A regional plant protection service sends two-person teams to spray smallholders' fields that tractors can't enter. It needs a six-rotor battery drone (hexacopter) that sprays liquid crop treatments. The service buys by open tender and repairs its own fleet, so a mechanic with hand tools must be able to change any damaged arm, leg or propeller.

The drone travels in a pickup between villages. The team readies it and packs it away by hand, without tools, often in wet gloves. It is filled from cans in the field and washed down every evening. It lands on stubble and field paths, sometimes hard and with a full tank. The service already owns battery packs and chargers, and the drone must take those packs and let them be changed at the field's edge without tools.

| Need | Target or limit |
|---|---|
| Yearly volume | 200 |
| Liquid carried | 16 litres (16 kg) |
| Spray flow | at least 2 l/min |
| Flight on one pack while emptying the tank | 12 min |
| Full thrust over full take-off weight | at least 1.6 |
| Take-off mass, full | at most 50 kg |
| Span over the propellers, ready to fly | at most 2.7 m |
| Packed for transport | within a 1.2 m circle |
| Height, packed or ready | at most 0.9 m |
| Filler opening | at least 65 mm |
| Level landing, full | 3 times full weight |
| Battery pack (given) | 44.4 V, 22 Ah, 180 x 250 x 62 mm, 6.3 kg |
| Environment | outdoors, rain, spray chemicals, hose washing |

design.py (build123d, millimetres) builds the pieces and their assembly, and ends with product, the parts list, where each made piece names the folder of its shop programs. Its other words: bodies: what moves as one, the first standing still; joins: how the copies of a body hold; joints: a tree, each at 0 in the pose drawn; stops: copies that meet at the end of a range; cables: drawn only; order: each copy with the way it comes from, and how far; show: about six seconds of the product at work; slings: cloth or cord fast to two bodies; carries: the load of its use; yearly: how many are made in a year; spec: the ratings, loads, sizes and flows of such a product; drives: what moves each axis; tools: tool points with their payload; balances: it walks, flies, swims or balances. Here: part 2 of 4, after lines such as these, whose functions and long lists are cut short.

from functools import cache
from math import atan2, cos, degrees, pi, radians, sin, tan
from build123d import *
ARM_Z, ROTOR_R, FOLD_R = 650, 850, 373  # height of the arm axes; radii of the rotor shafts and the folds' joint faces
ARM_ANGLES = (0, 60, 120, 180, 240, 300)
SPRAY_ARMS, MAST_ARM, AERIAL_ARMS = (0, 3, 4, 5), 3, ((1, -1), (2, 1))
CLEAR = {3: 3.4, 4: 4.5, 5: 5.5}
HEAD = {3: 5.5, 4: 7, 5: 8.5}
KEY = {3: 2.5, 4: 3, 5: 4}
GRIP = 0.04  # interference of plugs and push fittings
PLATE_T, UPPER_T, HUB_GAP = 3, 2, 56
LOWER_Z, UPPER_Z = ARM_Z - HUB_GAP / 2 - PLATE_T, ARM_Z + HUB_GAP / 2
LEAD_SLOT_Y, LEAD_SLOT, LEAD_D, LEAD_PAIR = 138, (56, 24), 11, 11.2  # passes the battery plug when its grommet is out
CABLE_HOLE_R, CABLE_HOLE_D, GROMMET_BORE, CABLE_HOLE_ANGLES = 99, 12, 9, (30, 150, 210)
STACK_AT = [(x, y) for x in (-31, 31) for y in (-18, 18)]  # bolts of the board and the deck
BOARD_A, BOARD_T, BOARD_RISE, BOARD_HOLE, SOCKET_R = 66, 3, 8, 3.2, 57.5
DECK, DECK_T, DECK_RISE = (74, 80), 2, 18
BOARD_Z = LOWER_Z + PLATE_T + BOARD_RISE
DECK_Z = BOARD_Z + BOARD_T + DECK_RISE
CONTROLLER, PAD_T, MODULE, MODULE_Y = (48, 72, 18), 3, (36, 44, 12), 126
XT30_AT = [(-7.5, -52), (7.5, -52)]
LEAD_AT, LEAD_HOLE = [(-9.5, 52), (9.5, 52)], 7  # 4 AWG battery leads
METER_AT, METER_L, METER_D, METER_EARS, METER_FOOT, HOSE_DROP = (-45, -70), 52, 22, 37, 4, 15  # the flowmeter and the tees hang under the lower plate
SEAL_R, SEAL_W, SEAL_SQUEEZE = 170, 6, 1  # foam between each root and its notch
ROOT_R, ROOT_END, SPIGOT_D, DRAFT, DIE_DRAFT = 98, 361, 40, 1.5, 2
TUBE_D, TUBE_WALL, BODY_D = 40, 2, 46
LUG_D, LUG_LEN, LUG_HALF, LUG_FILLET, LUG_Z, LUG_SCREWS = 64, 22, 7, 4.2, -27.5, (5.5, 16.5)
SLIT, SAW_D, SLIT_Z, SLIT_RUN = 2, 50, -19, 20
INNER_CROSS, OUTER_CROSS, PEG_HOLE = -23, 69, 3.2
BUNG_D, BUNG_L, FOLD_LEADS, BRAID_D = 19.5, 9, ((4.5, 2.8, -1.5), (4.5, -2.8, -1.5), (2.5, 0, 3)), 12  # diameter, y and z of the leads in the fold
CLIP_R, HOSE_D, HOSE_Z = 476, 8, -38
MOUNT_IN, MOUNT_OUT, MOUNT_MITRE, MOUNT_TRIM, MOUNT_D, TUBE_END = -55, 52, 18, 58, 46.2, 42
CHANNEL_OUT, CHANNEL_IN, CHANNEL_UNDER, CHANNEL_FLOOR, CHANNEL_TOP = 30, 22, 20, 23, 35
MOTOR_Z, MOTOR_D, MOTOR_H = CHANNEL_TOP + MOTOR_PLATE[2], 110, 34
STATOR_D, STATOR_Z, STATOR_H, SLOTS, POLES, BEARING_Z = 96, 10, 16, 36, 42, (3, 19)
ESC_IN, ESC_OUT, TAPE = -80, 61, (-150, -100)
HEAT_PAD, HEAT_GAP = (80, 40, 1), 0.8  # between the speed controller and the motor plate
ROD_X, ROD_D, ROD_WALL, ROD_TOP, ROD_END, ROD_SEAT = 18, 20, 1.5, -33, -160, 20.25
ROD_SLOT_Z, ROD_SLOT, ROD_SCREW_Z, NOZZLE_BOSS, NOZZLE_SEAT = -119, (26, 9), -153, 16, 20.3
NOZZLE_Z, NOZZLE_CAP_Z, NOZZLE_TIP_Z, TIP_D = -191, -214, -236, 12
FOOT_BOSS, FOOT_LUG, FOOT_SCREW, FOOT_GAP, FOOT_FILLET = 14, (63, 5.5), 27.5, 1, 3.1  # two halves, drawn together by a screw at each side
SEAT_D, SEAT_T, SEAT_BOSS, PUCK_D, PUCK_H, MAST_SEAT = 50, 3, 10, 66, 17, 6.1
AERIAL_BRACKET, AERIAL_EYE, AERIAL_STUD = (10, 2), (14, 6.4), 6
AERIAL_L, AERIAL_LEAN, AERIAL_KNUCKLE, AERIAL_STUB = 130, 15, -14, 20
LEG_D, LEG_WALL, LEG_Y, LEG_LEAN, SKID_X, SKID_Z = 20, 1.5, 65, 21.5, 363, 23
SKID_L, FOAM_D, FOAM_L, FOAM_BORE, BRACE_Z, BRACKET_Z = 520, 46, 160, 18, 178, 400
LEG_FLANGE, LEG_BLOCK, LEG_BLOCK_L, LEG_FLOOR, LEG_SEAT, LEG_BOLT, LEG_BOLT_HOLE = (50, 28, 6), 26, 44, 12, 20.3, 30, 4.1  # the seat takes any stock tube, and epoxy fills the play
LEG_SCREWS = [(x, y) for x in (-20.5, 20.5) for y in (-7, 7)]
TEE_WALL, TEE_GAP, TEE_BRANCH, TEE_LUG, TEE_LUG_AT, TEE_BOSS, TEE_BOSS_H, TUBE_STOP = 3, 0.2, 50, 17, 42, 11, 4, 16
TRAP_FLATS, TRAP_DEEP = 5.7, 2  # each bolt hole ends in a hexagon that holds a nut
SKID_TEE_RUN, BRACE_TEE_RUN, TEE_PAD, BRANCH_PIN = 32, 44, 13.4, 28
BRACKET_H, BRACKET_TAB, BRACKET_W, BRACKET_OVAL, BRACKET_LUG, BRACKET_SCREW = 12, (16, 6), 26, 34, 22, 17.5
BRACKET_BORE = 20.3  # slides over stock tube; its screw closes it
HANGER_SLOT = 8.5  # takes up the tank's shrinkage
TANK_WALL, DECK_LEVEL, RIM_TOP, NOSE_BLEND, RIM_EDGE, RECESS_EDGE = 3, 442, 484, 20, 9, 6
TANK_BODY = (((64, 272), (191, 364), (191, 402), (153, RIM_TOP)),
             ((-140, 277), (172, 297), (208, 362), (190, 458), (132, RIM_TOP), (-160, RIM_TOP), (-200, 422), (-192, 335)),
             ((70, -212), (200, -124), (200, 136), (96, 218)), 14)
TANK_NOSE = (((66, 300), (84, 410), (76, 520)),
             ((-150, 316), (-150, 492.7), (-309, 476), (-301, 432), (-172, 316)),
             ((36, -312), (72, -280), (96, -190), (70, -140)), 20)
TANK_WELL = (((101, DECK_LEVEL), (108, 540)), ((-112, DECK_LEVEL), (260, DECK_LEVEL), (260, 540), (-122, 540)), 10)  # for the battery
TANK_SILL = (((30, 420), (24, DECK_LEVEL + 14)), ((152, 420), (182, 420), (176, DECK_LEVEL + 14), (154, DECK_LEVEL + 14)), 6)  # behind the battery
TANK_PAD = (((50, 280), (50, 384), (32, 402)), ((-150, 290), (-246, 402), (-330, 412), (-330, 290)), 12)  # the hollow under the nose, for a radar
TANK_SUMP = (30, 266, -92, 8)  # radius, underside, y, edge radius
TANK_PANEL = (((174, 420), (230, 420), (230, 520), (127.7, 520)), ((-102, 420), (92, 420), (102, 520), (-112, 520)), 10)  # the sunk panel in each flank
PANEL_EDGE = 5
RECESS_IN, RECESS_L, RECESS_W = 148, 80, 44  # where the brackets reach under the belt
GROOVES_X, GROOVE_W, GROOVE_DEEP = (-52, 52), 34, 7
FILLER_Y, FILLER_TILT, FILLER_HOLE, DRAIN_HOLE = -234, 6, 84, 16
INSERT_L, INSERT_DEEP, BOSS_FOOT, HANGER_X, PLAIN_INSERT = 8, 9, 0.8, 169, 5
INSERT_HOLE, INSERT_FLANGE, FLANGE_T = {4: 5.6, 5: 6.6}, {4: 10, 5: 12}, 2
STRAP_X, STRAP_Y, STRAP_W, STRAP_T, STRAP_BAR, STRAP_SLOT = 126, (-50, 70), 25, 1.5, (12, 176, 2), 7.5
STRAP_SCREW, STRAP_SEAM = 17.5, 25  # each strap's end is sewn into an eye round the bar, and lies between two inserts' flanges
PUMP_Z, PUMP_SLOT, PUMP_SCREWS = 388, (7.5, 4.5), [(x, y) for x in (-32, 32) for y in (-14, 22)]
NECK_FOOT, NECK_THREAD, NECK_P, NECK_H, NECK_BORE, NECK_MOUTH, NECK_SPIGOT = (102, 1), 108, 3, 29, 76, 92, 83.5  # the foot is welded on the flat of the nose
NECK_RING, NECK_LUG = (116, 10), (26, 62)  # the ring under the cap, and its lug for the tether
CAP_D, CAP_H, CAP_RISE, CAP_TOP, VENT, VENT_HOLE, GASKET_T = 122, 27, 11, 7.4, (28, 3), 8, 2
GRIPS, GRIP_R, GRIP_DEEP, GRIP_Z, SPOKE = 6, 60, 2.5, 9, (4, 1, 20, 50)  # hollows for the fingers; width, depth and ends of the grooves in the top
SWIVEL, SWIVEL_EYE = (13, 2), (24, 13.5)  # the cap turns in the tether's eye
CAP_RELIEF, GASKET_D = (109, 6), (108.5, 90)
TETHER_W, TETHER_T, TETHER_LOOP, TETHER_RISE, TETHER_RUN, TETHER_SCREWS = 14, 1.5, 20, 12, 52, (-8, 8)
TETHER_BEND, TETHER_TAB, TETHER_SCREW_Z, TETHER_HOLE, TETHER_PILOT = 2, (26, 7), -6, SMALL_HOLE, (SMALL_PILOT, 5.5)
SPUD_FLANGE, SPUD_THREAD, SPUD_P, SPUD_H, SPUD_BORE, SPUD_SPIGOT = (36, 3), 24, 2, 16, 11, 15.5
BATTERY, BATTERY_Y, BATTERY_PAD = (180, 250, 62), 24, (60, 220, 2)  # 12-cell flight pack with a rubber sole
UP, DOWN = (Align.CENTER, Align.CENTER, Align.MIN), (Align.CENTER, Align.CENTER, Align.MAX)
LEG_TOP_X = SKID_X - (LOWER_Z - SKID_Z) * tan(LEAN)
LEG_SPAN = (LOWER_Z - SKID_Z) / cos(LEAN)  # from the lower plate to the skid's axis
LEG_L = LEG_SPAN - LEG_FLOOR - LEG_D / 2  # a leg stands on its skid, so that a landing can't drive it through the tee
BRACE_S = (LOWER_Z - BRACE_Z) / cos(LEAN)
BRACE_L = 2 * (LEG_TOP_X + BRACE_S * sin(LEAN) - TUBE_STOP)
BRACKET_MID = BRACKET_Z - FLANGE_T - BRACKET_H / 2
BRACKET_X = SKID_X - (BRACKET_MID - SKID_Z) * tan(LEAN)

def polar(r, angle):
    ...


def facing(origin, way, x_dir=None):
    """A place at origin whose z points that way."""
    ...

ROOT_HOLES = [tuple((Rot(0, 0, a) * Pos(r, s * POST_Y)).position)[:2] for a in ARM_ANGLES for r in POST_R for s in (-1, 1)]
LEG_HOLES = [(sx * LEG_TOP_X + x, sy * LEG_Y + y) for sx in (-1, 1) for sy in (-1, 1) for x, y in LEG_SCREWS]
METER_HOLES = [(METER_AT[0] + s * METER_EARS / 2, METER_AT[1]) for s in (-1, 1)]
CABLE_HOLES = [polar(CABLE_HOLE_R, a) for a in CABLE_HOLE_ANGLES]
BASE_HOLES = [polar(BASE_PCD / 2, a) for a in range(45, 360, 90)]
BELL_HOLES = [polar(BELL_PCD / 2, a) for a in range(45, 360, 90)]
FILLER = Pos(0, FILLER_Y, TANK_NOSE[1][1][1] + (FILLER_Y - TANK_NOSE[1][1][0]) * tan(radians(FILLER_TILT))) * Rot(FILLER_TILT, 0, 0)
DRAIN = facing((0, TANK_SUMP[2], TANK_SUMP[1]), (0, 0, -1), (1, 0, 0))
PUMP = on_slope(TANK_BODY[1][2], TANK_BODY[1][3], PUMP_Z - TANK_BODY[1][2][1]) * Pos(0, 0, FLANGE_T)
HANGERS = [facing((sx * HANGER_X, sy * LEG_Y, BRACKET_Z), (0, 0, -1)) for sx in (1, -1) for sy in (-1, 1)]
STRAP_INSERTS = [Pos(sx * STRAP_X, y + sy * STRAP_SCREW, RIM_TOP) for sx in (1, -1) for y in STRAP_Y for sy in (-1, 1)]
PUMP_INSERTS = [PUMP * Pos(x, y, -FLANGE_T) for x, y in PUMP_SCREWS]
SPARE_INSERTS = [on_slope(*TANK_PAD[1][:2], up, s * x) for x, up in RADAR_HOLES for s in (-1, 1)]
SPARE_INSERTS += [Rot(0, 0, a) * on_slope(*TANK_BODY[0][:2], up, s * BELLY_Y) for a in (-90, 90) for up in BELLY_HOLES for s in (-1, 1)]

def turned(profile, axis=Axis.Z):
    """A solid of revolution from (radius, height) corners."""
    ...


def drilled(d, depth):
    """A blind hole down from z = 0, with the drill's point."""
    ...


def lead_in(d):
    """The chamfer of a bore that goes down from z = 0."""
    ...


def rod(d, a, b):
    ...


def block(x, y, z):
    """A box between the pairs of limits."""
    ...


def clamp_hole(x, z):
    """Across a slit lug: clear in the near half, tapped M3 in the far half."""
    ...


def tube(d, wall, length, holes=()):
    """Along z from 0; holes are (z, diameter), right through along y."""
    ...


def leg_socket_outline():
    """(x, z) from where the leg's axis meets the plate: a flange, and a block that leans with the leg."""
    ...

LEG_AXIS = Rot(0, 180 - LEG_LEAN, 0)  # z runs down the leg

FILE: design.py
@cache
def make_leg_socket():
    with BuildPart() as socket:
        with BuildSketch(Plane.XZ):
            Polygon(*leg_socket_outline(), align=None)
        extrude(amount=LEG_FLANGE[1] / 2, both=True)
        with Locations(LEG_AXIS * Pos(0, 0, LEG_FLOOR)):
            Cylinder(LEG_SEAT / 2, LEG_BLOCK_L, align=UP, mode=Mode.SUBTRACT)
        with Locations(LEG_AXIS * Pos(0, 0, LEG_BLOCK_L)):
            add(lead_in(LEG_SEAT), mode=Mode.SUBTRACT)
        with Locations(LEG_AXIS * Pos(0, 0, LEG_BOLT) * Rot(90, 0, 0)):
            Cylinder(LEG_BOLT_HOLE / 2, LEG_FLANGE[1], mode=Mode.SUBTRACT)
        with Locations(*LEG_SCREWS):
            Cylinder(4 / 2, LEG_FLANGE[2], align=DOWN, mode=Mode.SUBTRACT)
    return socket.part


@cache
def make_leg():
    foot = LEG_SPAN - BRANCH_PIN - LEG_FLOOR
    with BuildPart() as leg:
        add(tube(LEG_D, LEG_WALL, LEG_L, [(LEG_BOLT - LEG_FLOOR, LEG_BOLT_HOLE), (BRACE_S - LEG_FLOOR, PEG_HOLE)]))
        add(rod(PEG_HOLE, (-LEG_D, 0, foot), (LEG_D, 0, foot)), mode=Mode.SUBTRACT)  # bolted in the skid's tee, since a pitched landing pulls it
    return leg.part


@cache
def make_brace():
    return tube(LEG_D, LEG_WALL, BRACE_L, [(z, PEG_HOLE) for z in (BRANCH_PIN - TUBE_STOP, BRACE_L - BRANCH_PIN + TUBE_STOP)])


@cache
def make_skid():
    return tube(LEG_D, LEG_WALL, SKID_L, [(SKID_L / 2 + s * LEG_Y, PEG_HOLE) for s in (-1, 1)])


@cache
def make_foam_sleeve():
    return tube(FOAM_D, (FOAM_D - FOAM_BORE) / 2, FOAM_L)


def tee_bolts(angle):
    return [(Rot(0, 0, angle) * Pos(TEE_LUG_AT, s * TEE_LUG)).position for s in (-1, 1)]


def tee_pins(angle):
    """A bolt through each of the two tubes."""
    return [Vector(polar(r, angle)) for r in (0, BRANCH_PIN)]


def tee_room(run, angle):
    """The two tubes that a tee holds: one right through along x, one that ends short of it."""
    return rod(LEG_D, (-run / 2, 0, 0), (run / 2, 0, 0)) + rod(LEG_D, (0, 0, 0), (*polar(TEE_BRANCH, angle), 0))


@cache
def tee_half(run, angle):
    """Half of a clamp tee, above the plane of its tubes."""
    out = LEG_D + 2 * TEE_WALL
    with BuildPart() as half:
        add(rod(out, (-run / 2, 0, 0), (run / 2, 0, 0)))
        add(rod(out - 0.4, (0, 0, 0), (*polar(TEE_BRANCH, angle), 0)))
        with BuildSketch():
            with Locations(Rot(0, 0, angle) * Pos(TEE_LUG_AT, 0)):
                SlotCenterToCenter(2 * TEE_LUG, TEE_BOSS, rotation=90)
        extrude(amount=TEE_BOSS_H + TRAP_DEEP, taper=2)
        with Locations(*tee_pins(angle)):
            Cone(TEE_BOSS / 2 + 0.5, TEE_BOSS / 2 - 0.5, TEE_PAD + TRAP_DEEP, align=UP)
        add(tee_room(run, angle), mode=Mode.SUBTRACT)
        with Locations(*tee_pins(angle), *tee_bolts(angle)):
            Cylinder(CLEAR[3] / 2, TEE_PAD, align=UP, mode=Mode.SUBTRACT)
        for spots, floor in ((tee_pins, TEE_PAD), (tee_bolts, TEE_BOSS_H)):
            with BuildSketch(Plane.XY.offset(floor)), Locations(*spots(angle)):
                RegularPolygon(TRAP_FLATS / 2, 6, major_radius=False)
            extrude(amount=TRAP_DEEP, mode=Mode.SUBTRACT)
        # the three open ends lean back, for draft
        for spot in (Pos(run / 2, 0), Rot(0, 0, 180) * Pos(run / 2, 0), Rot(0, 0, angle) * Pos(TEE_BRANCH, 0)):
            with Locations(spot * Rot(0, -DRAFT, 0)):
                Box(4, out + 1, 2 * out, align=(Align.MIN, Align.CENTER, Align.CENTER), mode=Mode.SUBTRACT)
        split(bisect_by=Plane.XY.offset(TEE_GAP))
    return half.part


def make_skid_tee():
    return tee_half(SKID_TEE_RUN, 90)


def make_brace_tee_left():
    return tee_half(BRACE_TEE_RUN, 90 + LEG_LEAN)


@cache
def make_brace_tee_right():
    with BuildPart() as half:
        add(mirror(make_brace_tee_left(), Plane.XZ, mode=Mode.PRIVATE))
    return half.part


def bracket_outline():
    """From above, about the leg's axis: the tab points to -x, the clamp lug to +y."""
    reach = BRACKET_X - HANGER_X
    with BuildSketch() as outline:
        SlotOverall(BRACKET_OVAL, BRACKET_W)
        with Locations((-reach / 2, 0)):
            SlotCenterToCenter(reach, BRACKET_TAB[0])
        Rectangle(2 * LUG_HALF, BRACKET_LUG, align=(Align.CENTER, Align.MIN))
        fillet([v for v in outline.vertices() if LUG_HALF - 1 < abs(v.X) < BRACKET_OVAL / 2 and 1 < abs(v.Y) < BRACKET_W / 2], FOOT_FILLET)
    return outline.sketch


@cache
def make_tank_bracket():
    with BuildPart() as bracket:
        extrude(bracket_outline(), amount=BRACKET_H / 2, both=True)
        add(block((-BRACKET_X, -BRACKET_OVAL / 2 - 4), (-BRACKET_W, BRACKET_W), (-BRACKET_H, BRACKET_H / 2 - BRACKET_TAB[1])), mode=Mode.SUBTRACT)
        with Locations(LEG_AXIS):
            Cylinder(BRACKET_BORE / 2, 3 * BRACKET_H, mode=Mode.SUBTRACT)
        add(block((-SLIT / 2, SLIT / 2), (0, BRACKET_LUG), (-BRACKET_H, BRACKET_H)), mode=Mode.SUBTRACT)
        add(clamp_hole(BRACKET_SCREW, 0), rotation=(0, 0, 90), mode=Mode.SUBTRACT)
        with BuildSketch(), Locations((HANGER_X - BRACKET_X, 0)):
            SlotOverall(HANGER_SLOT, CLEAR[5])
        extrude(amount=BRACKET_H, mode=Mode.SUBTRACT)
    return bracket.part


# ---------------------------------------------------------------- tank
def both_sides(half):
    return [*half, *[(-a, b) for a, b in half[::-1]]]


def tank_lobe(views, radius, inset):
    """The body that fills its outlines from each side, with all edges rounded."""
    with BuildPart() as lobe:
        for i, (plane, corners) in enumerate(views):
            with BuildSketch(plane):
                Polygon(*corners, align=None)
                offset(amount=-radius, kind=Kind.INTERSECTION)
            extrude(amount=2 * ARM_Z, both=True, mode=Mode.INTERSECT if i else Mode.ADD)
        offset(amount=radius - inset, kind=Kind.ARC)
    return lobe.part


@cache
def tank_body(inset):
    """The tank's outside at 0; its room at the wall's thickness."""
    with BuildPart() as tank:
        for front, side, plan, radius in (TANK_BODY, TANK_NOSE):
            add(tank_lobe(((Plane.XZ, both_sides(front)), (Plane.YZ, side), (Plane.XY, both_sides(plan))), radius, inset))
        fillet(tank.edges(Select.NEW), NOSE_BLEND + inset)
        for front, side, radius in (TANK_PAD, TANK_WELL):
            add(tank_lobe(((Plane.XZ, both_sides(front)), (Plane.YZ, side)), radius, -inset), mode=Mode.SUBTRACT)
        fillet(tank.edges(Select.NEW), RIM_EDGE - inset)
        front, side, radius = TANK_PANEL
        panel = tank_lobe(((Plane.XZ, front), (Plane.YZ, side)), radius, -inset)
        add([panel, panel.mirror(Plane.YZ)], mode=Mode.SUBTRACT)
        fillet(tank.edges(Select.NEW), PANEL_EDGE - inset)
        r, z, y, edge = TANK_SUMP
        with BuildPart(Pos(0, y, z + inset)) as sump:
            Cone(r - inset / 2, r + 30 - inset / 2, 40, align=UP)
            fillet(sump.edges().sort_by(Axis.Z)[0], edge - inset)
        with BuildPart(mode=Mode.PRIVATE) as recess:
            with BuildSketch(Plane.XY.offset(BRACKET_Z + inset)):
                RectangleRounded(RECESS_L + 2 * inset, RECESS_W + 2 * inset, 2 * RECESS_EDGE + inset)
            extrude(amount=-90, taper=-3)
            fillet(recess.faces().sort_by(Axis.Z)[-1].edges(), RECESS_EDGE + inset)
        with GridLocations(2 * RECESS_IN + RECESS_L, 2 * LEG_Y, 2, 2):
            add(recess.part, mode=Mode.SUBTRACT)
        fillet(tank.edges(Select.NEW), RECESS_EDGE - inset)
        radius = GROOVE_DEEP / 2 + GROOVE_W ** 2 / 8 / GROOVE_DEEP
        for x in GROOVES_X:
            with BuildPart(Pos(x, 0, DECK_LEVEL - GROOVE_DEEP + radius) * Rot(90, 0, 0), mode=Mode.SUBTRACT) as groove:
                with Locations((0, 0, -70)):
                    Cylinder(radius + inset, 320 + 2 * inset)
                fillet(groove.edges().filter_by(GeomType.CIRCLE), radius - 2 + inset)
        front, side, radius = TANK_SILL
        add(tank_lobe(((Plane.XZ, both_sides(front)), (Plane.YZ, side)), radius, inset))
        fillet(tank.edges(Select.NEW), TANK_WALL + inset)
        for spots, d in ((HANGERS, INSERT_HOLE[5]), (STRAP_INSERTS + PUMP_INSERTS, INSERT_HOLE[4]), (SPARE_INSERTS, PLAIN_INSERT)):
            with BuildPart(mode=Mode.PRIVATE) as boss:  # the wall closes round each insert
                with Locations((0, 0, -INSERT_DEEP - inset)):
                    Cylinder(d / 2 + inset, INSERT_DEEP + inset + 1, align=UP)
                if inset:
                    fillet(boss.edges().sort_by(Axis.Z)[0], inset)
                    with Locations((0, 0, -inset - BOSS_FOOT)):
                        Cone(d / 2 + inset, d / 2 + inset + 2 * BOSS_FOOT, 2 * BOSS_FOOT, align=UP)
            with Locations(*spots):
                add(boss.part, mode=Mode.SUBTRACT)
    return tank.part


@cache
def make_tank():
    with BuildPart() as tank:
        add(tank_body(0))
        add(tank_body(TANK_WALL), mode=Mode.SUBTRACT)
        for spot, d in ((FILLER, FILLER_HOLE), (DRAIN, DRAIN_HOLE)):
            with Locations(spot):
                Cylinder(d / 2, 3 * TANK_WALL, mode=Mode.SUBTRACT)
    return tank.part


def neck_ring():
    width, reach = NECK_LUG
    with BuildSketch() as outline:
        Circle(NECK_RING[0] / 2)
        Rectangle(width, reach, align=(Align.CENTER, Align.MAX))
        fillet([v for v in outline.vertices() if -reach < v.Y < -1], LUG_FILLET - 1)
    return outline.sketch


@cache
def make_filler_neck():
    (foot, low), high, crest = NECK_FOOT, NECK_RING[1], NECK_THREAD / 2
    relief, run_out = crest - 0.75 * NECK_P, high + 2 * NECK_P
    with BuildPart() as neck:
        with BuildSketch(Plane.XY.offset(low)):
            add(neck_ring())
            Circle(NECK_MOUTH / 2 + 1, mode=Mode.SUBTRACT)
        extrude(amount=high - low)
        add(turned([(NECK_BORE / 2, -TANK_WALL), (NECK_SPIGOT / 2, -TANK_WALL), (NECK_SPIGOT / 2, 0), (foot / 2, 0), (foot / 2, high), (relief, high), (relief, run_out), (crest, run_out),
                    (crest, NECK_H), (NECK_MOUTH / 2, NECK_H), (NECK_MOUTH / 2, high), (NECK_BORE / 2, high - (NECK_MOUTH - NECK_BORE) / 2)]))
        with Locations(*[facing((x, -NECK_LUG[1], CAP_RISE + TETHER_SCREW_Z), (0, -1, 0)) for x in TETHER_SCREWS]):
            add(drilled(*TETHER_PILOT), mode=Mode.SUBTRACT)
    return neck.part


@cache
def make_outlet_spud():
    """Spin-welded by its flange onto the sump."""
    (flange, thick), crest = SPUD_FLANGE, SPUD_THREAD / 2
    relief, run_out = crest - 0.75 * SPUD_P, thick + 2 * SPUD_P
    return turned([(SPUD_BORE / 2, -TANK_WALL), (SPUD_SPIGOT / 2, -TANK_WALL), (SPUD_SPIGOT / 2, 0), (flange / 2, 0), (flange / 2, thick), (relief, thick), (relief, run_out),
                   (crest, run_out), (crest, SPUD_H), (SPUD_BORE / 2, SPUD_H)])


@cache
def make_filler_cap():
    rim, thread, relief, roof, boss = CAP_D / 2, NECK_THREAD / 2, CAP_RELIEF[0] / 2, CAP_H - CAP_TOP, CAP_H + VENT[1]
    width, deep, near, far = SPOKE
    with BuildPart() as cap:
        add(turned([(thread, 0), (rim, 0), (rim, CAP_H - 3), (rim - 3, CAP_H), (VENT[0] / 2, CAP_H), (VENT[0] / 2, boss), (SWIVEL[0] / 2, boss), (SWIVEL[0] / 2, boss + SWIVEL[1]),
                    (VENT_HOLE / 2, boss + SWIVEL[1]), (VENT_HOLE / 2, roof), (relief, roof), (relief, roof - CAP_RELIEF[1]), (thread, roof - CAP_RELIEF[1])]))
        with BuildSketch(Plane.XY.offset(GRIP_Z)), PolarLocations(rim - GRIP_DEEP + GRIP_R, GRIPS, start_angle=30):
            Circle(GRIP_R)
        extrude(amount=CAP_H, mode=Mode.SUBTRACT)
        with BuildSketch(Plane.XY.offset(CAP_H)), PolarLocations((near + far) / 2, GRIPS):
            SlotCenterToCenter(far - near, width)
        extrude(amount=-deep, mode=Mode.SUBTRACT)
    return cap.part


@cache
def make_cap_gasket():
    return tube(GASKET_D[0], (GASKET_D[0] - GASKET_D[1]) / 2, GASKET_T)


def tether_line():
    """The strap's middle in the cap's (y, z): from under the vent valve forward and up, round a loop, and down onto the neck's lug."""
    top, skirt, knee = CAP_H + VENT[1] + TETHER_T / 2, -NECK_LUG[1] - TETHER_T / 2, TETHER_BEND + TETHER_T / 2
    with BuildLine(mode=Mode.PRIVATE):
        lie = Line((0, top), (-VENT[0] / 2, top))
        kink = JernArc(lie @ 1, lie % 1, knee, -TETHER_RISE)
        run = Line(kink @ 1, kink @ 1 + (kink % 1) * TETHER_RUN)
        loop = JernArc(run @ 1, run % 1, TETHER_LOOP + TETHER_T / 2, 180 + TETHER_RISE)
        back = Line(loop @ 1, (skirt - knee, (loop @ 1).Y))
        turn = JernArc(back @ 1, back % 1, knee, -90)
        foot = Line(turn @ 1, (skirt, TETHER_SCREW_Z - TETHER_TAB[1] / 2))
    return [part.edge() for part in (lie, kink, run, loop, back, turn, foot)]


@cache
def make_tether():
    """Screwed to the neck, and captive on the cap, which turns in its eye; the loop gives the slack to lift the cap aside."""
    foot = TETHER_SCREW_Z - TETHER_TAB[1] / 2
    with BuildPart() as tether:
        with BuildSketch(Plane.YZ):
            trace(tether_line(), TETHER_T)
        extrude(amount=TETHER_W / 2, both=True)
        add(block((-TETHER_TAB[0] / 2, TETHER_TAB[0] / 2), (-NECK_LUG[1] - TETHER_T, -NECK_LUG[1]), (foot, foot + TETHER_TAB[1])))
        with Locations((0, 0, CAP_H + VENT[1])):
            Cylinder(SWIVEL_EYE[0] / 2, TETHER_T, align=UP)
            Cylinder(SWIVEL_EYE[1] / 2, TETHER_T, align=UP, mode=Mode.SUBTRACT)
        for x in TETHER_SCREWS:
            add(rod(TETHER_HOLE, (x, -CAP_D, TETHER_SCREW_Z), (x, 0, TETHER_SCREW_Z)), mode=Mode.SUBTRACT)
    return tether.part


STRAP_MID, STRAP_PITCH = sum(STRAP_Y) / 2, STRAP_Y[1] - STRAP_Y[0]


@cache
def make_strap_bar():
    with BuildPart() as bar:
        with BuildSketch():
            RectangleRounded(*STRAP_BAR[:2], 3)
            with GridLocations(0, STRAP_PITCH, 1, 2), GridLocations(0, 2 * STRAP_SCREW, 1, 2):  # slots take up the tank's shrinkage
                SlotOverall(STRAP_SLOT, CLEAR[4], rotation=90, mode=Mode.SUBTRACT)
        extrude(amount=STRAP_BAR[2])
    return bar.part


# ---------------------------------------------------------------- bought: fasteners
def keyed(profile, key, top, depth):
    with BuildPart() as screw:
        add(turned(profile))
        with BuildSketch(Plane.XY.offset(top)):
            RegularPolygon(key / 2, 6, major_radius=False)
        extrude(amount=-depth, mode=Mode.SUBTRACT)
    return screw.part


@cache
def cap_screw(d, length):  # ISO 4762
    return keyed([(0, -length), (d / 2, -length), (d / 2, 0), (HEAD[d] / 2, 0), (HEAD[d] / 2, d), (0, d)], KEY[d], d, d / 2)


@cache
def button_screw(d, length):  # ISO 7380
    return keyed([(0, -length), (d / 2, -length), (d / 2, 0), (0.95 * d, 0), (0.87 * d, 0.22 * d), (0.42 * d, 0.55 * d), (0, 0.55 * d)], KEY[d] - 0.5, 0.55 * d, d / 3)


@cache
def sunk_screw(d, length):  # ISO 10642
    return keyed([(0, -length), (d / 2, -length), (d / 2, -0.62 * d), (1.12 * d, 0), (0, 0)], KEY[d] - 0.5, 0, d / 2.5)


@cache
def tapping_screw(d, length):  # ISO 7049
    return turned([(0, -length), (0.1 * d, -length), (d / 2, 0.8 * d - length), (d / 2, 0), (0.95 * d, 0), (0.95 * d, 0.48 * d), (0.62 * d, 0.83 * d), (0, 0.83 * d)])


@cache
def lock_nut(d):  # ISO 10511
    with BuildPart() as nut:
        with BuildSketch():
            RegularPolygon(HEAD[d] / 2, 6, major_radius=False)
        extrude(amount=0.8 * d)
        Cylinder(0.45 * HEAD[d], d + 1, align=UP)
        Cylinder(d / 2, d + 1, align=UP, mode=Mode.SUBTRACT)
    return nut.part


@cache
def ring(outside, bore, low, high):
    return turned([(bore / 2, low), (outside / 2, low), (outside / 2, high), (bore / 2, high)])


@cache
def thin_nut(d, flats, high):  # ISO 4035
    with BuildPart() as nut:
        with BuildSketch():
            RegularPolygon(flats / 2, 6, major_radius=False)
            Circle(d / 2, mode=Mode.SUBTRACT)
        extrude(amount=high)
    return nut.part


@cache
def disc_spring(sizes, cone):
    """As fitted, standing on its outer edge."""
    outside, bore, thick = sizes
    return turned([(outside / 2, 0), (outside / 2, thick), (bore / 2, thick + cone), (bore / 2, cone)])


@cache
def flanged_insert(d):
    body, flange = (INSERT_HOLE[d] + GRIP) / 2, INSERT_FLANGE[d] / 2
    return turned([(d / 2, -INSERT_L), (body, -INSERT_L), (body, 0), (flange, 0), (flange, FLANGE_T), (d / 2, FLANGE_T)])


@cache
def round_ring(bore, cord, gap=0):
    with BuildPart() as piece:
        Torus((bore + cord) / 2, cord / 2)
        if gap:
            Box(gap, bore, 2 * cord, align=(Align.CENTER, Align.MIN, Align.CENTER), mode=Mode.SUBTRACT)
    return piece.part


@cache
def make_lead_bung():
    """Shuts the arm's bore toward the hub and grips the leads, so that a fold draws its slack from the outer tube."""
    with BuildPart() as bung:
        with BuildSketch(Plane.YZ):
            Circle(BUNG_D / 2)
            for d, y, z in FOLD_LEADS:
                with Locations((y, z)):
                    Circle(d / 2, mode=Mode.SUBTRACT)
        extrude(amount=BUNG_L)
    return bung.part


# ---------------------------------------------------------------- bought: motor and speed controller
@cache
def make_motor_base():
    low, high = BEARING_Z
    with BuildPart() as base:
        add(turned([(12, 0), (28, 0), (28, 1.5), (48, 1.5), (52, 5), (28, 5), (28, 8), (15, 8), (15, high + 6), (12, high + 6), (12, high), (10.5, high), (10.5, low + 6), (12, low + 6)]))
        with PolarLocations(39, 8, start_angle=22.5):  # cooling air and drain
            Cylinder(6.5, 6, align=UP, mode=Mode.SUBTRACT)
        with Locations(*BASE_HOLES):
            Cylinder(4 / 2, 7, align=UP, mode=Mode.SUBTRACT)
    return base.part


@cache
def make_motor_stator():
    with BuildPart() as stator:
        with BuildSketch(Plane.XY.offset(STATOR_Z)):
            Circle(STATOR_D / 2)
            Circle(15, mode=Mode.SUBTRACT)
            with PolarLocations(STATOR_D / 2 - 5, SLOTS):
                Rectangle(14, 1.6, mode=Mode.SUBTRACT)
            with PolarLocations(24, 6):
                Circle(6, mode=Mode.SUBTRACT)
        extrude(amount=STATOR_H)
        for low in (STATOR_Z - 2.5, STATOR_Z + STATOR_H):  # end windings
            add(ring(STATOR_D - 5, STATOR_D - 28, low, low + 2.5))
    return stator.part


@cache
def make_motor_bell():
    """Bell, shaft and the shaft's end washer; the magnets are the ribs inside the skirt."""
    rim, low, high = MOTOR_D / 2, BEARING_Z[0], BEARING_Z[1] + 6
    with BuildPart() as bell:
        add(turned([(0, low - 2), (7.9, low - 2), (7.9, low), (6, low), (6, high), (7.9, high), (7.9, high + 2), (22, high + 2), (22, MOTOR_H - 3.5), (rim - 3.5, MOTOR_H - 3.5), (rim - 3.5, 6),
                    (rim - 1, 6), (rim, 7), (rim, MOTOR_H - 7), (rim - 0.6, MOTOR_H - 6.5), (rim, MOTOR_H - 6), (rim, MOTOR_H - 3), (rim - 3, MOTOR_H), (5.98, MOTOR_H), (5.98, MOTOR_H + 1.5), (0, MOTOR_H + 1.5)]))
        with BuildSketch(Plane.XY.offset(STATOR_Z)):
            with PolarLocations(STATOR_D / 2 + 2.5, POLES):
                Rectangle(4, 6)
        extrude(amount=STATOR_H)
        with Locations(*[(x, y, MOTOR_H) for x, y in BELL_HOLES]):
            Cylinder(4 / 2, 7, align=DOWN, mode=Mode.SUBTRACT)
        with Locations((0, 0, MOTOR_H)), PolarLocations(rim - 9, 8, start_angle=22.5):  # balancing holes
            Cylinder(1.3, 2, align=DOWN, mode=Mode.SUBTRACT)
    return bell.part

@cache
def make_speed_controller():
    wide, lamp = CHANNEL_IN - 0.3, ESC_OUT - 2.5
    with BuildPart() as case:
        add(block((ESC_IN, MOUNT_IN - 0.5), (-25, 25), (CHANNEL_UNDER + 1, CHANNEL_TOP + 2)))
        add(block((lamp, ESC_OUT + 1), (-CHANNEL_OUT + 2, CHANNEL_OUT - 2), (CHANNEL_UNDER + 1, CHANNEL_TOP + 2)))
        chamfer(case.edges(), 1)
        add(block((ESC_IN + 5, lamp + 1), (-wide, wide), (CHANNEL_FLOOR, CHANNEL_TOP - HEAT_GAP)))
        with Locations(*[(ESC_OUT + 1, y, CHANNEL_TOP - 6) for y in (-13, 0, 13)]):  # navigation lamps
            Box(2, 8, 7, mode=Mode.SUBTRACT)
        with Locations(*[facing((ESC_OUT + 1, y, z), (1, 0, 0)) for y in (-23, 23) for z in (CHANNEL_UNDER + 5, CHANNEL_TOP - 2)]):  # the lamp cover's screws
            add(button_screw(3, 1))
        with Locations(((ESC_IN + MOUNT_IN) / 2, 0, CHANNEL_TOP + 2)), GridLocations(0, 6, 1, 7):  # cooling ribs
            Box(MOUNT_IN - ESC_IN - 6, 3, 4, mode=Mode.SUBTRACT)
    return case.part


def hung_loop(circles, thick, width):
    """A band round these (z, radius) circles, across the arm."""
    with BuildPart() as band:
        for grow, mode in ((thick, Mode.ADD), (0, Mode.SUBTRACT)):
            (z0, r0), (z1, r1) = circles
            lean = (r0 - r1) / (z1 - z0)
            with BuildSketch(Plane.YZ):
                for z, r in circles:
                    with Locations((0, z)):
                        Circle(r + grow)
                Polygon(*both_sides([((r + grow) * (1 - lean ** 2) ** 0.5, z + (r + grow) * lean) for z, r in sorted(circles)]), align=None)
            extrude(amount=width / 2, both=True, mode=mode)
    return band.part


@cache
def make_blade_band():
    return hung_loop(((0, TUBE_D / 2), (-58, 9)), 1.5, 9)


@cache
def make_tape_wrap():
    return hung_loop(((0, TUBE_D / 2), (17, 9)), 0.6, TAPE[1] - TAPE[0])


@cache
def make_hose_clip():
    with BuildPart() as clip:
        with BuildSketch(Plane.YZ):
            Circle(TUBE_D / 2 + 2.5)
            Rectangle(6, -HOSE_Z, align=(Align.CENTER, Align.MAX))
            with Locations((0, HOSE_Z)):
                Circle(HOSE_D / 2 + 2.2)
                Circle(HOSE_D / 2 + 0.3, mode=Mode.SUBTRACT)
            Circle(TUBE_D / 2, mode=Mode.SUBTRACT)
        extrude(amount=3, both=True)
    return clip.part


# ---------------------------------------------------------------- bought: plumbing
FITTING_D, FITTING_STOP, FITTING_L = 15, 8, 19  # push fittings for 8 mm hose: from the middle to the hose's stop, and to each mouth


def push_fitting(ways, stem=0):
    with BuildPart() as fitting:
        Sphere(5.2)
        for way in ways:
            waist, flare = (5.5, 5.6) if way[0] else (5.3, 5.8)
            with Locations(facing((0, 0, 0), way)):
                add(turned([(0, 0), (waist, 0), (waist, flare), (FITTING_D / 2, flare + 1.9), (FITTING_D / 2, FITTING_L), (0, FITTING_L)]))
        if stem:
            add(turned([(0, 0), (5.3, 0), (5.3, 5.8), (7, 7.7), (7, stem), (5, stem), (5, stem + 5), (0, stem + 5)]))
            add(rod(5.6, (0, 0, -2), (0, 0, stem + 5)), mode=Mode.SUBTRACT)
        for way in ways:
            add([rod(6, (0, 0, 0), Vector(way) * FITTING_L), rod(HOSE_D, Vector(way) * FITTING_STOP, Vector(way) * FITTING_L)], mode=Mode.SUBTRACT)
    return fitting.part


UNION_WAYS, ELBOW_WAYS, TEE_WAYS = ((1, 0, 0), (-1, 0, 0)), ((1, 0, 0), (0, -1, 0)), ((1, 0, 0), (-1, 0, 0), (0, -1, 0))


@cache
def make_hose_union():
    return push_fitting(UNION_WAYS)


@cache
def make_hose_elbow():
    return push_fitting(ELBOW_WAYS)


@cache
def make_hose_tee():
    return push_fitting(TEE_WAYS)


ELBOW_STEM, STRAINER_FLOOR = 11, 5


@cache
def make_outlet_elbow():
    return push_fitting(UNION_WAYS[:1], ELBOW_STEM)


@cache
def make_release_collar():
    return ring(FITTING_D + 0.5, HOSE_D, FITTING_L, FITTING_L + 3)


@cache
def make_outlet_strainer():
    top = SPUD_H + STRAINER_FLOOR
    return turned([(SPUD_THREAD / 2, 5), (17, 5), (17, top - 2), (15, top), (5, top), (5, SPUD_H), (SPUD_THREAD / 2, SPUD_H)])


@cache
def make_vent_valve():
    return turned([(1, -12), (VENT_HOLE / 2, -12), (VENT_HOLE / 2, 0), (10, 0), (9, 2.5), (1, 2.5)])


@cache
def make_nozzle_body():
    """z from the arm axis: a socket for the rod, a push fitting for the hose inside it, and the anti-drip valve with its knob."""
    with BuildPart() as body:
        add(turned([(0, ROD_END + FITTING_L), (FITTING_D / 2, ROD_END + FITTING_L), (FITTING_D / 2, ROD_END), (NOZZLE_SEAT / 2, ROD_END), (NOZZLE_SEAT / 2, ROD_END + 14), (13, ROD_END + 14), (13, ROD_END - 4), (9, ROD_END - 7), (9, NOZZLE_Z + 16),
                    (11, NOZZLE_Z + 14), (11, NOZZLE_CAP_Z + 6), (9, NOZZLE_CAP_Z + 4), (9, NOZZLE_TIP_Z + 6), (0, NOZZLE_TIP_Z + 6)]))
        with Locations(facing((0, 0, NOZZLE_Z), (1, 0, 0))):
            add(turned([(0, 0), (10, 0), (13, 12), (17, 13), (17, 27), (13, 30), (9, 30), (8, 39), (0, 39)]))
            with Locations((0, 0, 20)), PolarLocations(17, 8):
                Box(3, 3, 12)
        add([rod(4, (0, 0, NOZZLE_TIP_Z), (0, 0, ROD_END + FITTING_L)), rod(HOSE_D, (0, 0, ROD_END + FITTING_STOP), (0, 0, ROD_END + FITTING_L))], mode=Mode.SUBTRACT)
        for s in (-1, 1):
            add(rod(8, (0, s * 11, ROD_SCREW_Z), (0, s * NOZZLE_BOSS, ROD_SCREW_Z)))
            add(rod(3, (0, s * ROD_D, ROD_SCREW_Z), (0, s * ROD_D / 2, ROD_SCREW_Z)), mode=Mode.SUBTRACT)
    return body.part


@cache
def make_nozzle_cap():
    """The bayonet cap, which clamps the round tip at any angle."""
    with BuildPart() as cap:
        add(turned([(9, NOZZLE_CAP_Z), (14, NOZZLE_CAP_Z), (14.5, NOZZLE_CAP_Z - 11), (11, NOZZLE_TIP_Z + 2), (8, NOZZLE_TIP_Z), (TIP_D / 2, NOZZLE_TIP_Z), (TIP_D / 2, NOZZLE_TIP_Z + 4), (9, NOZZLE_TIP_Z + 4)]))
        with Locations(*[(0, s * 15.5, NOZZLE_CAP_Z - 9) for s in (-1, 1)]):
            Box(4, 7, 14)
    return cap.part


@cache
def make_nozzle_tip():
    """Its slot, and so its fan, lies along x."""
    with BuildPart() as tip:
        add(turned([(2, 6), (7.5, 6), (7.5, 4), (TIP_D / 2, 4), (TIP_D / 2, -3), (4, -6), (0.6, -6)]))
        with Locations((0, 0, -6)):
            Box(TIP_D, 1.6, 4, mode=Mode.SUBTRACT)
    return tip.part


PUMP_AXIS, PUMP_MOTOR, PUMP_HEAD, PUMP_PORT, PUMP_PORT_X, PUMP_STUB = 28, (-24, 44), -72, -56, 36, -92  # z out from the tank's wall, y up along it


def pump_rod(d, low, high, x=0):
    return rod(d, (x, low, PUMP_AXIS), (x, high, PUMP_AXIS))


@cache
def make_pump_motor():
    low, high = PUMP_MOTOR
    with BuildPart() as motor:
        with BuildSketch(Plane.XZ.offset(-low)):
            with Locations((0, PUMP_AXIS)):
                RectangleRounded(50, 50, 12)
        extrude(amount=low - high)
        for y in (low + 5, high):  # the two end flanges
            with BuildSketch(Plane.XZ.offset(-y)), Locations((0, PUMP_AXIS)):
                RectangleRounded(54, 54, 4)
            extrude(amount=5)
        with Locations(facing((0, high, PUMP_AXIS), (0, 1, 0), (1, 0, 0))):
            Cylinder(12, 3, align=UP)
            with GridLocations(44, 44, 2, 2):
                add(button_screw(3, 1))
        with Locations((0, (low + high) / 2, PUMP_AXIS + 25)), GridLocations(6, 0, 5, 1):  # cooling ribs
            Box(2.5, high - low - 10, 4)
        add(block((-38, 38), (low + 2, high - 16), (0, 3.5)))
        with BuildSketch():  # the slots point to the middle of the foot and take up the tank's shrinkage
            for x, y in PUMP_SCREWS:
                with Locations((x, y)):
                    SlotOverall(*PUMP_SLOT, rotation=degrees(atan2(y - sum(p[1] for p in PUMP_SCREWS) / 4, x)))
        extrude(amount=4, mode=Mode.SUBTRACT)
        add([pump_rod(6.04, low, high - 8), pump_rod(23, low + 10, high - 18)], mode=Mode.SUBTRACT)
    return motor.part


@cache
def make_pump_rotor():
    low, high = PUMP_MOTOR
    with BuildPart() as rotor:
        add([pump_rod(6, low - 14, high - 10), pump_rod(22, low + 10.1, high - 18.1), pump_rod(16, low - 13, low - 5, 1.5)])
    return rotor.part


@cache
def make_pump_head():
    low = PUMP_MOTOR[0]
    with BuildPart() as head:
        with BuildSketch(Plane.XZ.offset(-low)):
            with Locations((0, PUMP_AXIS)):
                RectangleRounded(48, 44, 8)
        extrude(amount=low - PUMP_HEAD)
        chamfer(head.faces().sort_by(Axis.Y)[0].edges(), 5)
        with BuildSketch(Plane.XZ.offset(-low + 18)), Locations((0, PUMP_AXIS)):  # the diaphragm's flange
            RectangleRounded(52, 48, 6)
        extrude(amount=5)
        for d, past, stub, mode in ((16, 8, HOSE_D + GRIP, Mode.ADD), (6, 4, 5, Mode.SUBTRACT)):  # both ports turn downward
            add(rod(d, (-PUMP_PORT_X - past, PUMP_PORT, PUMP_AXIS), (PUMP_PORT_X + past, PUMP_PORT, PUMP_AXIS)), mode=mode)
            add([pump_rod(stub, PUMP_STUB, PUMP_PORT, s * PUMP_PORT_X) for s in (-1, 1)], mode=mode)
        add([pump_rod(26, low - 17, low), pump_rod(30, PUMP_PORT - 7, PUMP_PORT + 7)], mode=Mode.SUBTRACT)
    return head.part


@cache
def make_flowmeter():
    with BuildPart() as meter:
        with BuildSketch(Plane.XY.offset(HOSE_DROP)):
            SlotCenterToCenter(METER_EARS, 9)
            with GridLocations(METER_EARS, 0, 2, 1):
                Circle(CLEAR[3] / 2, mode=Mode.SUBTRACT)
        extrude(amount=-METER_FOOT)
        add([rod(HOSE_D + GRIP, (0, -METER_L / 2, 0), (0, METER_L / 2, 0)), rod(METER_D, (0, 0, -10), (0, 0, HOSE_DROP))])
        add(rod(5, (0, -METER_L, 0), (0, METER_L, 0)), mode=Mode.SUBTRACT)
    return meter.part


# ---------------------------------------------------------------- bought: electrics
@cache
def case(sizes, corner=4):
    with BuildPart() as box:
        with BuildSketch():
            RectangleRounded(*sizes[:2], corner)
        extrude(amount=sizes[2])
        chamfer(box.faces().sort_by(Axis.Z)[-1].edges(), min(corner, sizes[2]) / 4)
    return box.part


@cache
def make_flight_controller():
    with BuildPart() as controller:
        add(case(CONTROLLER))
        with Locations((0, 0, CONTROLLER[2] / 2)):
            with GridLocations(CONTROLLER[0], 16, 2, 3):  # motor signal sockets
                Box(6, 10, 6, mode=Mode.SUBTRACT)
            with GridLocations(13, CONTROLLER[1], 3, 2):  # sockets for the modules
                Box(9, 6, 6, mode=Mode.SUBTRACT)
    return controller.part


XT60, XT60_NOSE, XT60_PLUG = (15.5, 8.2), 7, 21


def xt60_nose(grow):
    """The keyed nose: two corners are cut off."""
    w, h = XT60[0] / 2 - 1 + grow, XT60[1] / 2 - 1 + grow
    with BuildPart() as nose:
        with BuildSketch(Plane.YZ.offset(BOARD_A)):
            Polygon(*[(y, z + XT60[1] / 2) for y, z in ((-w, -h), (w - 2, -h), (w, 2 - h), (w, h - 2), (w - 2, h), (-w, h))], align=None)
        extrude(amount=XT60_NOSE)
    return nose.part


@cache
def make_motor_socket():
    with BuildPart() as socket:
        add([block((SOCKET_R - 2, BOARD_A), (-XT60[0] / 2, XT60[0] / 2), (0, XT60[1])), xt60_nose(0)])
    return socket.part


@cache
def make_motor_plug():
    with BuildPart() as plug:
        add(block((BOARD_A, BOARD_A + XT60_PLUG), (-XT60[0] / 2, XT60[0] / 2), (0, XT60[1])))
        add(xt60_nose(-GRIP / 2), mode=Mode.SUBTRACT)
    return plug.part


@cache
def make_supply_socket():  # XT30
    with BuildPart() as socket:
        Box(10.2, 5.2, 6, align=UP)
        Box(8.6, 3.6, 11, align=UP)
    return socket.part


@cache
def make_supply_plug():
    with BuildPart() as plug:
        with Locations((0, 0, 6)):
            Box(10.2, 5.2, 12, align=UP)
        Box(8.6 - GRIP, 3.6 - GRIP, 11, align=UP, mode=Mode.SUBTRACT)
    return plug.part


LIP = 1.5
GROMMET_LAYERS = ((4, -LIP, 0), (0, 0, PLATE_T), (3, PLATE_T, PLATE_T + LIP))  # over the hole's size, from, to


@cache
def make_battery_grommet():
    with BuildPart() as grommet:
        for grow, low, high in GROMMET_LAYERS:
            with BuildSketch(Plane.XY.offset(low)):
                SlotOverall(LEAD_SLOT[0] + grow, LEAD_SLOT[1] + grow)
                SlotCenterToCenter(LEAD_PAIR, LEAD_D, mode=Mode.SUBTRACT)
            extrude(amount=high - low)
    return grommet.part


@cache
def make_grommet():
    with BuildPart() as grommet:
        add([ring(CABLE_HOLE_D + grow, GROMMET_BORE, low, high) for grow, low, high in GROMMET_LAYERS])
    return grommet.part


@cache
def make_cable_tie():
    """Drawn tight round both battery leads; it stands on the grommet and takes a pull off their solder joints."""
    with BuildPart() as tie:
        with BuildSketch():
            SlotCenterToCenter(LEAD_PAIR, LEAD_D + 2.6)
            Rectangle(6, LEAD_D / 2 + 6, align=(Align.CENTER, Align.MIN))
            SlotCenterToCenter(LEAD_PAIR, LEAD_D, mode=Mode.SUBTRACT)
        extrude(amount=4.8)
    return tie.part


@cache
def make_satellite_antenna():
    r = PUCK_D / 2
    return turned([(0, 0), (r - 5, 0), (r, 4), (r, 10), (r - 4, PUCK_H - 3), (r - 12, PUCK_H - 1), (r - 12.5, PUCK_H - 1.6), (r - 13, PUCK_H - 0.6), (0, PUCK_H)])


@cache
def make_aerial():
    """z from the bracket's underside: the threaded stud and the lead's ferrule above it, the knuckle and the stick below."""
    with BuildPart() as aerial:
        add(turned([(0, AERIAL_KNUCKLE), (4, AERIAL_KNUCKLE), (4, -10), (5, -9), (5, 0), (AERIAL_STUD / 2, 0), (AERIAL_STUD / 2, 9), (2.6, 9), (2.6, AERIAL_STUB), (0, AERIAL_STUB)]))
        with Locations(Pos(0, 0, AERIAL_KNUCKLE) * Rot(-AERIAL_LEAN, 0, 0)):
            add(rod(9, (-4.5, 0, 0), (4.5, 0, 0)))
            add(turned([(0, 0), (3.8, 0), (3.8, -85), (2.5, -95), (2.5, 1 - AERIAL_L), (1.5, -AERIAL_L), (0, -AERIAL_L)]))
    return aerial.part


PLUG, PLUG_NOSE, PLUG_Z, PACK_Z = (42, 40, 20), 14, 34, DECK_LEVEL + BATTERY_PAD[2]


@cache
def make_battery():
    with BuildPart() as pack:
        add(case(BATTERY, 10))
        with Locations((0, BATTERY[1] / 2, PLUG_Z)):
            Box(PLUG[0] - 4, 2 * PLUG_NOSE, PLUG[2] - 4)
    return pack.part


@cache
def make_battery_plug():
    with BuildPart() as plug:
        Box(*PLUG, align=(Align.CENTER, Align.MIN, Align.CENTER))
        chamfer(plug.faces().sort_by(Axis.Y)[-1].edges(), 3)
        Box(PLUG[0] - 4 - GRIP, 2 * PLUG_NOSE, PLUG[2] - 4 - GRIP, mode=Mode.SUBTRACT)
        add([rod(LEAD_D, (x, 0, 0), (x, PLUG[1], 0)) for x, _ in LEAD_AT], mode=Mode.SUBTRACT)
    return plug.part


@cache
def make_battery_strap():
    """Each end goes round its bar and is sewn back on itself."""
    top = PACK_Z + BATTERY[2] - RIM_TOP - 0.3  # drawn tight over the pack
    (wide, _, thick), low = STRAP_BAR, FLANGE_T - STRAP_T
    foot, corner = Vector(STRAP_X - wide / 2 - STRAP_T, low), Vector(BATTERY[0] / 2 - 1, top)
    slope = (corner - foot).normalized()
    seam, layer = foot + slope * STRAP_SEAM, Vector(slope.Y, -slope.X) * STRAP_T
    eye = [(STRAP_X + wide / 2 + STRAP_T, z) for z in (low, FLANGE_T + thick + STRAP_T)]
    over = [Vector(p) for p in (*eye, (foot.X, eye[1][1]), seam + layer * 2, seam + layer, corner + (0.6, STRAP_T))]
    with BuildPart() as strap:
        with BuildSketch(Plane.XZ):
            Polygon(*both_sides([(p.X, p.Y) for p in over]), *both_sides([(p.X, p.Y) for p in (foot, corner)])[::-1], align=None)
            with Locations((0, FLANGE_T + thick / 2)), GridLocations(2 * STRAP_X, 0, 2, 1):
                Rectangle(wide, thick, mode=Mode.SUBTRACT)
        extrude(amount=STRAP_W / 2, both=True)
        add(block((-50, -20), (-16, 16), (top + STRAP_T, top + 7)))  # cam buckle
    return strap.part


# ================================================================ where each copy stands, and the order of assembly
PLACES, BODIES, JOINS, JOINTS, STOPS, DRIVES, CABLES = {}, {"frame": []}, [], [], [], [], []
X, Y, Z = Vector(1, 0, 0), Vector(0, 1, 0), Vector(0, 0, 1)
FLIP, ALONG = Rot(180, 0, 0), Rot(0, 90, 0)  # z down; z along x
LOCKED = ", thread lock"
BLADE_RANGE = (-141, 148.5)  # back until the trailing edge meets the holder, forward until the nose meets its post


def xyz(v):
    return [round(c, 4) for c in Vector(v)]


def spot(frame, *p):
    return xyz((frame * Pos(*p)).position)


def way(frame, v=Z):
    return Vector(xyz((frame * Pos(v)).position - frame.position))


def fit(piece, body, *spots):
    """Stands copies of a piece on a body; gives their names."""
    names = [f"{piece}-{len(PLACES.get(piece, [])) + i + 1}" for i in range(len(spots))]
    PLACES.setdefault(piece, []).extend(spots)
    BODIES.setdefault(body, []).extend(names)
    return names


def put(copies, direction=None, travel=0, **words):
    return {"put": list(copies), **({"from": xyz(direction), "travel": travel} if direction else {}), **words}


def drive_in(piece, body, spots, travel):
    """Screws, nuts and pins that all come in along their own z."""
    return put(fit(piece, body, *spots), way(spots[0]), travel)


def group(name, steps, direction=None, travel=0, **words):
    return [{"group": name, "steps": steps}, put(["@" + name], direction, travel, **words)]


def join(kind, first, *others):
    JOINS.extend([first, other, kind] for other in others)


def cable(d, finish, *points):
    """points: (body, frame, place, direction), in that frame."""
    CABLES.append({"d": d, "finish": finish, "through": [[body, spot(frame, *p), xyz(way(frame, Vector(v).normalized()))] for body, frame, p, v in points]})


def on(body, frame, *points):
    return [(body, frame, p, v) for p, v in points]


def beside(frame, x, y, z=0):
    """A screw that comes in across the arm, on the side of y."""
    return frame * facing((x, y, z), (0, y, 0), X)


def collars(piece, body, frame, ways):
    return fit(piece, body, *[frame * facing((0, 0, 0), w) for w in ways])


def hose_fitting(kind, body, frame):
    """A push fitting with a release collar at each mouth."""
    return fit("Hose " + kind, body, frame) + collars(kind.title() + " collar", body, frame, {"union": UNION_WAYS, "elbow": ELBOW_WAYS, "tee": TEE_WAYS}[kind])


ARMS = [Rot(0, 0, a) * Pos(0, 0, ARM_Z) for a in ARM_ANGLES]
WORLD = Location()
BOARD_TOP = Pos(0, 0, BOARD_Z + BOARD_T)
SUCTION = PUMP * Pos(-PUMP_PORT_X, PUMP_STUB - FITTING_STOP, PUMP_AXIS) * Rot(0, 0, 90)
DELIVERY = PUMP * Pos(PUMP_PORT_X, PUMP_STUB - FITTING_STOP, PUMP_AXIS) * FLIP
METER, METER_REACH = Pos(*METER_AT, LOWER_Z - HOSE_DROP), METER_L / 2 + FITTING_STOP
METER_INLET = METER * Pos(0, METER_REACH) * Rot(0, 165, 0)
HOSE_TEES = [Pos(x, METER_AT[1] - METER_REACH, LOWER_Z - HOSE_DROP) * turn for x, turn in ((-135, WORLD), (METER_AT[0], FLIP), (135, WORLD))]


def build_hub():
    lower = fit("Lower plate", "frame", Pos(0, 0, LOWER_Z))
    steps = [put(lower), put(fit("Battery grommet", "frame", Pos(0, LEAD_SLOT_Y, LOWER_Z)), -Z, 15)]
    steps.append(put(fit("Grommet", "frame", *[Pos(x, y, LOWER_Z) for x, y in CABLE_HOLES]), in_place="opened"))  # squeezed into their holes
    for k, arm in enumerate(ARMS):
        root, seal = fit("Arm root", "frame", arm * Pos(ROOT_R, 0) * (WORLD if k in dict(AERIAL_ARMS) else FLIP)), fit("Root seal", "frame", arm * Pos(SEAL_R, 0))
        join("glue", *root, *seal)  # self-adhesive
        steps += group(f"root {k + 1}", [put(root), put(seal, in_place="wound")], Z, 70)
    steps.append(drive_in("Root screw" + LOCKED, "frame", [Pos(x, y, LOWER_Z) * FLIP for x, y in ROOT_HOLES], 15))
    steps.append(put(fit("Leg socket", "frame", *LEG_TOPS), -Z, 20))
    steps.append(drive_in("Socket screw" + LOCKED, "frame", [Pos(x, y, LOWER_Z + PLATE_T) for x, y in LEG_HOLES], 70))
    steps.append(put(fit("Flowmeter", "frame", METER), -Z, 20))
    steps.append(drive_in("Meter screw", "frame", [Pos(x, y, LOWER_Z + PLATE_T) for x, y in METER_HOLES], 70))
    steps.append(drive_in("Lock nut M3", "frame", [Pos(x, y, LOWER_Z - METER_FOOT) * FLIP for x, y in METER_HOLES], 30))
    board = fit("Distribution board", "frame", Pos(0, 0, BOARD_Z))
    sockets = fit("Motor socket", "frame", *[BOARD_TOP * Rot(0, 0, a) for a in ARM_ANGLES])
    small = fit("Supply socket", "frame", *[BOARD_TOP * Pos(*p) for p in XT30_AT])
    join("solder", *board, *sockets, *small)
    steps.append(put(fit("Board spacer", "frame", *[Pos(x, y, LOWER_Z + PLATE_T) for x, y in STACK_AT]), Z, 70))
    steps += group("board", [put(board), put(sockets + small, Z, 15)], Z, 70)
    steps.append(put(fit("Deck spacer", "frame", *[BOARD_TOP * Pos(*p) for p in STACK_AT]), Z, 60))
    deck = fit("Controller deck", "frame", Pos(0, 0, DECK_Z))
    steps.append(put(deck, Z, 40))
    steps.append(drive_in("Deck screw", "frame", [Pos(x, y, DECK_Z + DECK_T) for x, y in STACK_AT], 70))
    steps.append(drive_in("Lock nut M3", "frame", [Pos(x, y, LOWER_Z) * FLIP for x, y in STACK_AT], 15))
    pad = fit("Damping pad", "frame", Pos(0, 0, DECK_Z + DECK_T))
    controller = fit("Flight controller", "frame", Pos(0, 0, DECK_Z + DECK_T + PAD_T))
    join("glue", *pad, *deck, *controller)
    steps += [put(pad, Z, 40), put(controller, Z, 40)]
    for socket, angle, arm in zip(sockets, ARM_ANGLES, ARMS):
        plug = fit("Motor plug", "frame", BOARD_TOP * Rot(0, 0, angle))
        join("press", socket, *plug)  # every plug is held by its spring contacts and comes off by hand
        steps.append(put(plug, path=[xyz(way(arm, X) * 8), [0, 0, 60]]))
    plugs = fit("Supply plug", "frame", *[BOARD_TOP * Pos(*p) for p in XT30_AT])
    for pair in zip(small, plugs):
        join("press", *pair)
    steps.append(put(plugs, Z, 60))
    steps.append(put(fit("Cable tie", "frame", Pos(0, LEAD_SLOT_Y, LOWER_Z + PLATE_T + LIP)), Z, 60))  # tied round the leads once they are in
    upper = fit("Upper plate", "frame", Pos(0, 0, UPPER_Z))
    steps.append(put(upper, Z, 20))
    steps.append(drive_in("Root screw" + LOCKED, "frame", [Pos(x, y, UPPER_Z + UPPER_T) for x, y in ROOT_HOLES], 15))
    modules = fit("Power module", "frame", Pos(0, -MODULE_Y, UPPER_Z + UPPER_T)) + fit("Receiver", "frame", Pos(0, MODULE_Y, UPPER_Z + UPPER_T))
    lamp = fit("Status lamp", "frame", Pos(0, CABLE_HOLE_R, LOWER_Z) * FLIP)
    join("glue", *upper, *modules)  # adhesive pads
    join("glue", *lower, *lamp)  # adhesive pad
    return steps + [put(modules, Z, 20), put(lamp, -Z, 20)]


SIDES = (WORLD, Rot(0, 0, 180))
LEG_TOPS = [side * Pos(LEG_TOP_X, y, LOWER_Z) for side in SIDES for y in (-LEG_Y, LEG_Y)]
LEGS = [top * LEG_AXIS for top in LEG_TOPS]


def build_legs():
    steps = []
    for top, leg, socket in zip(LEG_TOPS, LEGS, range(1, len(LEGS) + 1)):
        steps.append(put(fit("Leg", "frame", leg * Pos(0, 0, LEG_FLOOR)), way(leg), 50))
        join("glue", f"Leg socket-{socket}", *steps[-1]["put"])
        out = LEG_FLANGE[1] / 2 * (1 if way(top, Y).Y * top.position.Y > 0 else -1)
        steps.append(drive_in("Leg bolt", "frame", [beside(leg, 0, out, LEG_BOLT)], 40))
        steps.append(drive_in("Lock nut M4", "frame", [beside(leg, 0, -out, LEG_BOLT)], 12))
    return steps


def build_tank():
    tank = fit("Tank", "frame", WORLD)
    steps = [put(tank)]
    for piece, spots in (("Flanged insert M5", HANGERS), ("Flanged insert M4", STRAP_INSERTS + PUMP_INSERTS), ("Insert M4", SPARE_INSERTS)):
        for place in spots:
            steps.append(drive_in(piece, "frame", [place], 10))
            join("press", *tank, *steps[-1]["put"])  # knurled and set with heat
    neck, spud = fit("Filler neck", "frame", FILLER), fit("Outlet spud", "frame", DRAIN)
    join("weld", *tank, *neck, *spud)  # spin welds
    steps += [put(neck, way(FILLER), 20), put(spud, -Z, 20), put(fit("Outlet strainer", "frame", DRAIN), -Z, 20)]
    elbow = Pos(0, TANK_SUMP[2], TANK_SUMP[1] - SPUD_H - STRAINER_FLOOR - ELBOW_STEM)
    steps.append(put(fit("Outlet elbow", "frame", elbow) + collars("Outlet collar", "frame", elbow, UNION_WAYS[:1]), -Z, 12))
    motor, head, rotor = fit("Pump motor", "frame", PUMP), fit("Pump head", "frame", PUMP), fit("Pump rotor", "pump rotor", PUMP)
    steps.append(put(motor + head + rotor, way(PUMP), 20))
    steps.append(drive_in("Tank screw" + LOCKED, "frame", [PUMP * Pos(x, y, 3.5) for x, y in PUMP_SCREWS], 15))
    JOINTS.append({"name": "pump", "type": "hinge", "on": "frame", "moves": "pump rotor", "at": spot(PUMP, 0, 0, PUMP_AXIS), "axis": xyz(way(PUMP, Y))})
    DRIVES.append({"joint": "pump", "by": motor + rotor, "rated": 0.15, "peak": 0.3, "speed": 18000})
    for kind, place in (("union", SUCTION), ("elbow", DELIVERY)):
        steps.append(put(hose_fitting(kind, "frame", place), way(PUMP, -Y), 20))
        join("press", *head, steps[-1]["put"][0])  # a push fitting's toothed collet grips the stub and an O-ring seals it
    straps = fit("Battery strap", "frame", *[Pos(0, y, RIM_TOP) for y in STRAP_Y])
    bars = fit("Strap bar", "frame", *[Pos(s * STRAP_X, STRAP_MID, RIM_TOP + FLANGE_T) for s in (1, -1)])
    steps += [put(straps, Z, 20), put(bars, Y, 200)]
    steps.append(drive_in("Tank screw" + LOCKED, "frame", [p * Pos(0, 0, FLANGE_T + STRAP_BAR[2]) for p in STRAP_INSERTS], 30))
    steps = group("tank", steps, -Y, 420)
    for i in range(len(LEGS)):
        place = SIDES[i // 2] * Pos(BRACKET_X, (-LEG_Y, LEG_Y)[i % 2], BRACKET_MID)
        steps.append(put(fit("Tank bracket", "frame", place), way(LEGS[i]), 420))
        join("clamp", *steps[-1]["put"], f"Leg-{i + 1}")
        steps.append(drive_in("Clamp screw" + LOCKED, "frame", [beside(place * Rot(0, 0, 90), BRACKET_SCREW, -LUG_HALF)], 20))
    steps.append(drive_in("Hanger screw" + LOCKED, "frame", [p * Pos(0, 0, FLANGE_T + BRACKET_TAB[1]) for p in HANGERS], 15))
    return steps


def tee(frame, pieces, turn, angle, leg, outside=WORLD):
    """outside turns the frame so that the screws come from the open side."""
    halves = fit(pieces[0], "frame", frame) + fit(pieces[1], "frame", frame * turn)
    for half in halves:
        join("clamp", half, leg)  # the halves clamp the brace or skid too, and are bolted through both tubes
    lugs, pins = ([frame * Pos(p) * outside for p in spots(angle)] for spots in (tee_bolts, tee_pins))
    return [put(halves[:1], way(frame), 20), put(halves[1:], -way(frame), 20),
            drive_in("Lock nut M3", "frame", [p * FLIP * Pos(0, 0, TEE_BOSS_H) for p in lugs] + [p * FLIP * Pos(0, 0, TEE_PAD) for p in pins], 12),
            drive_in("Tee screw", "frame", [p * Pos(0, 0, TEE_BOSS_H) for p in lugs], 20), drive_in("Tee bolt", "frame", [p * Pos(0, 0, TEE_PAD) for p in pins], 40)]
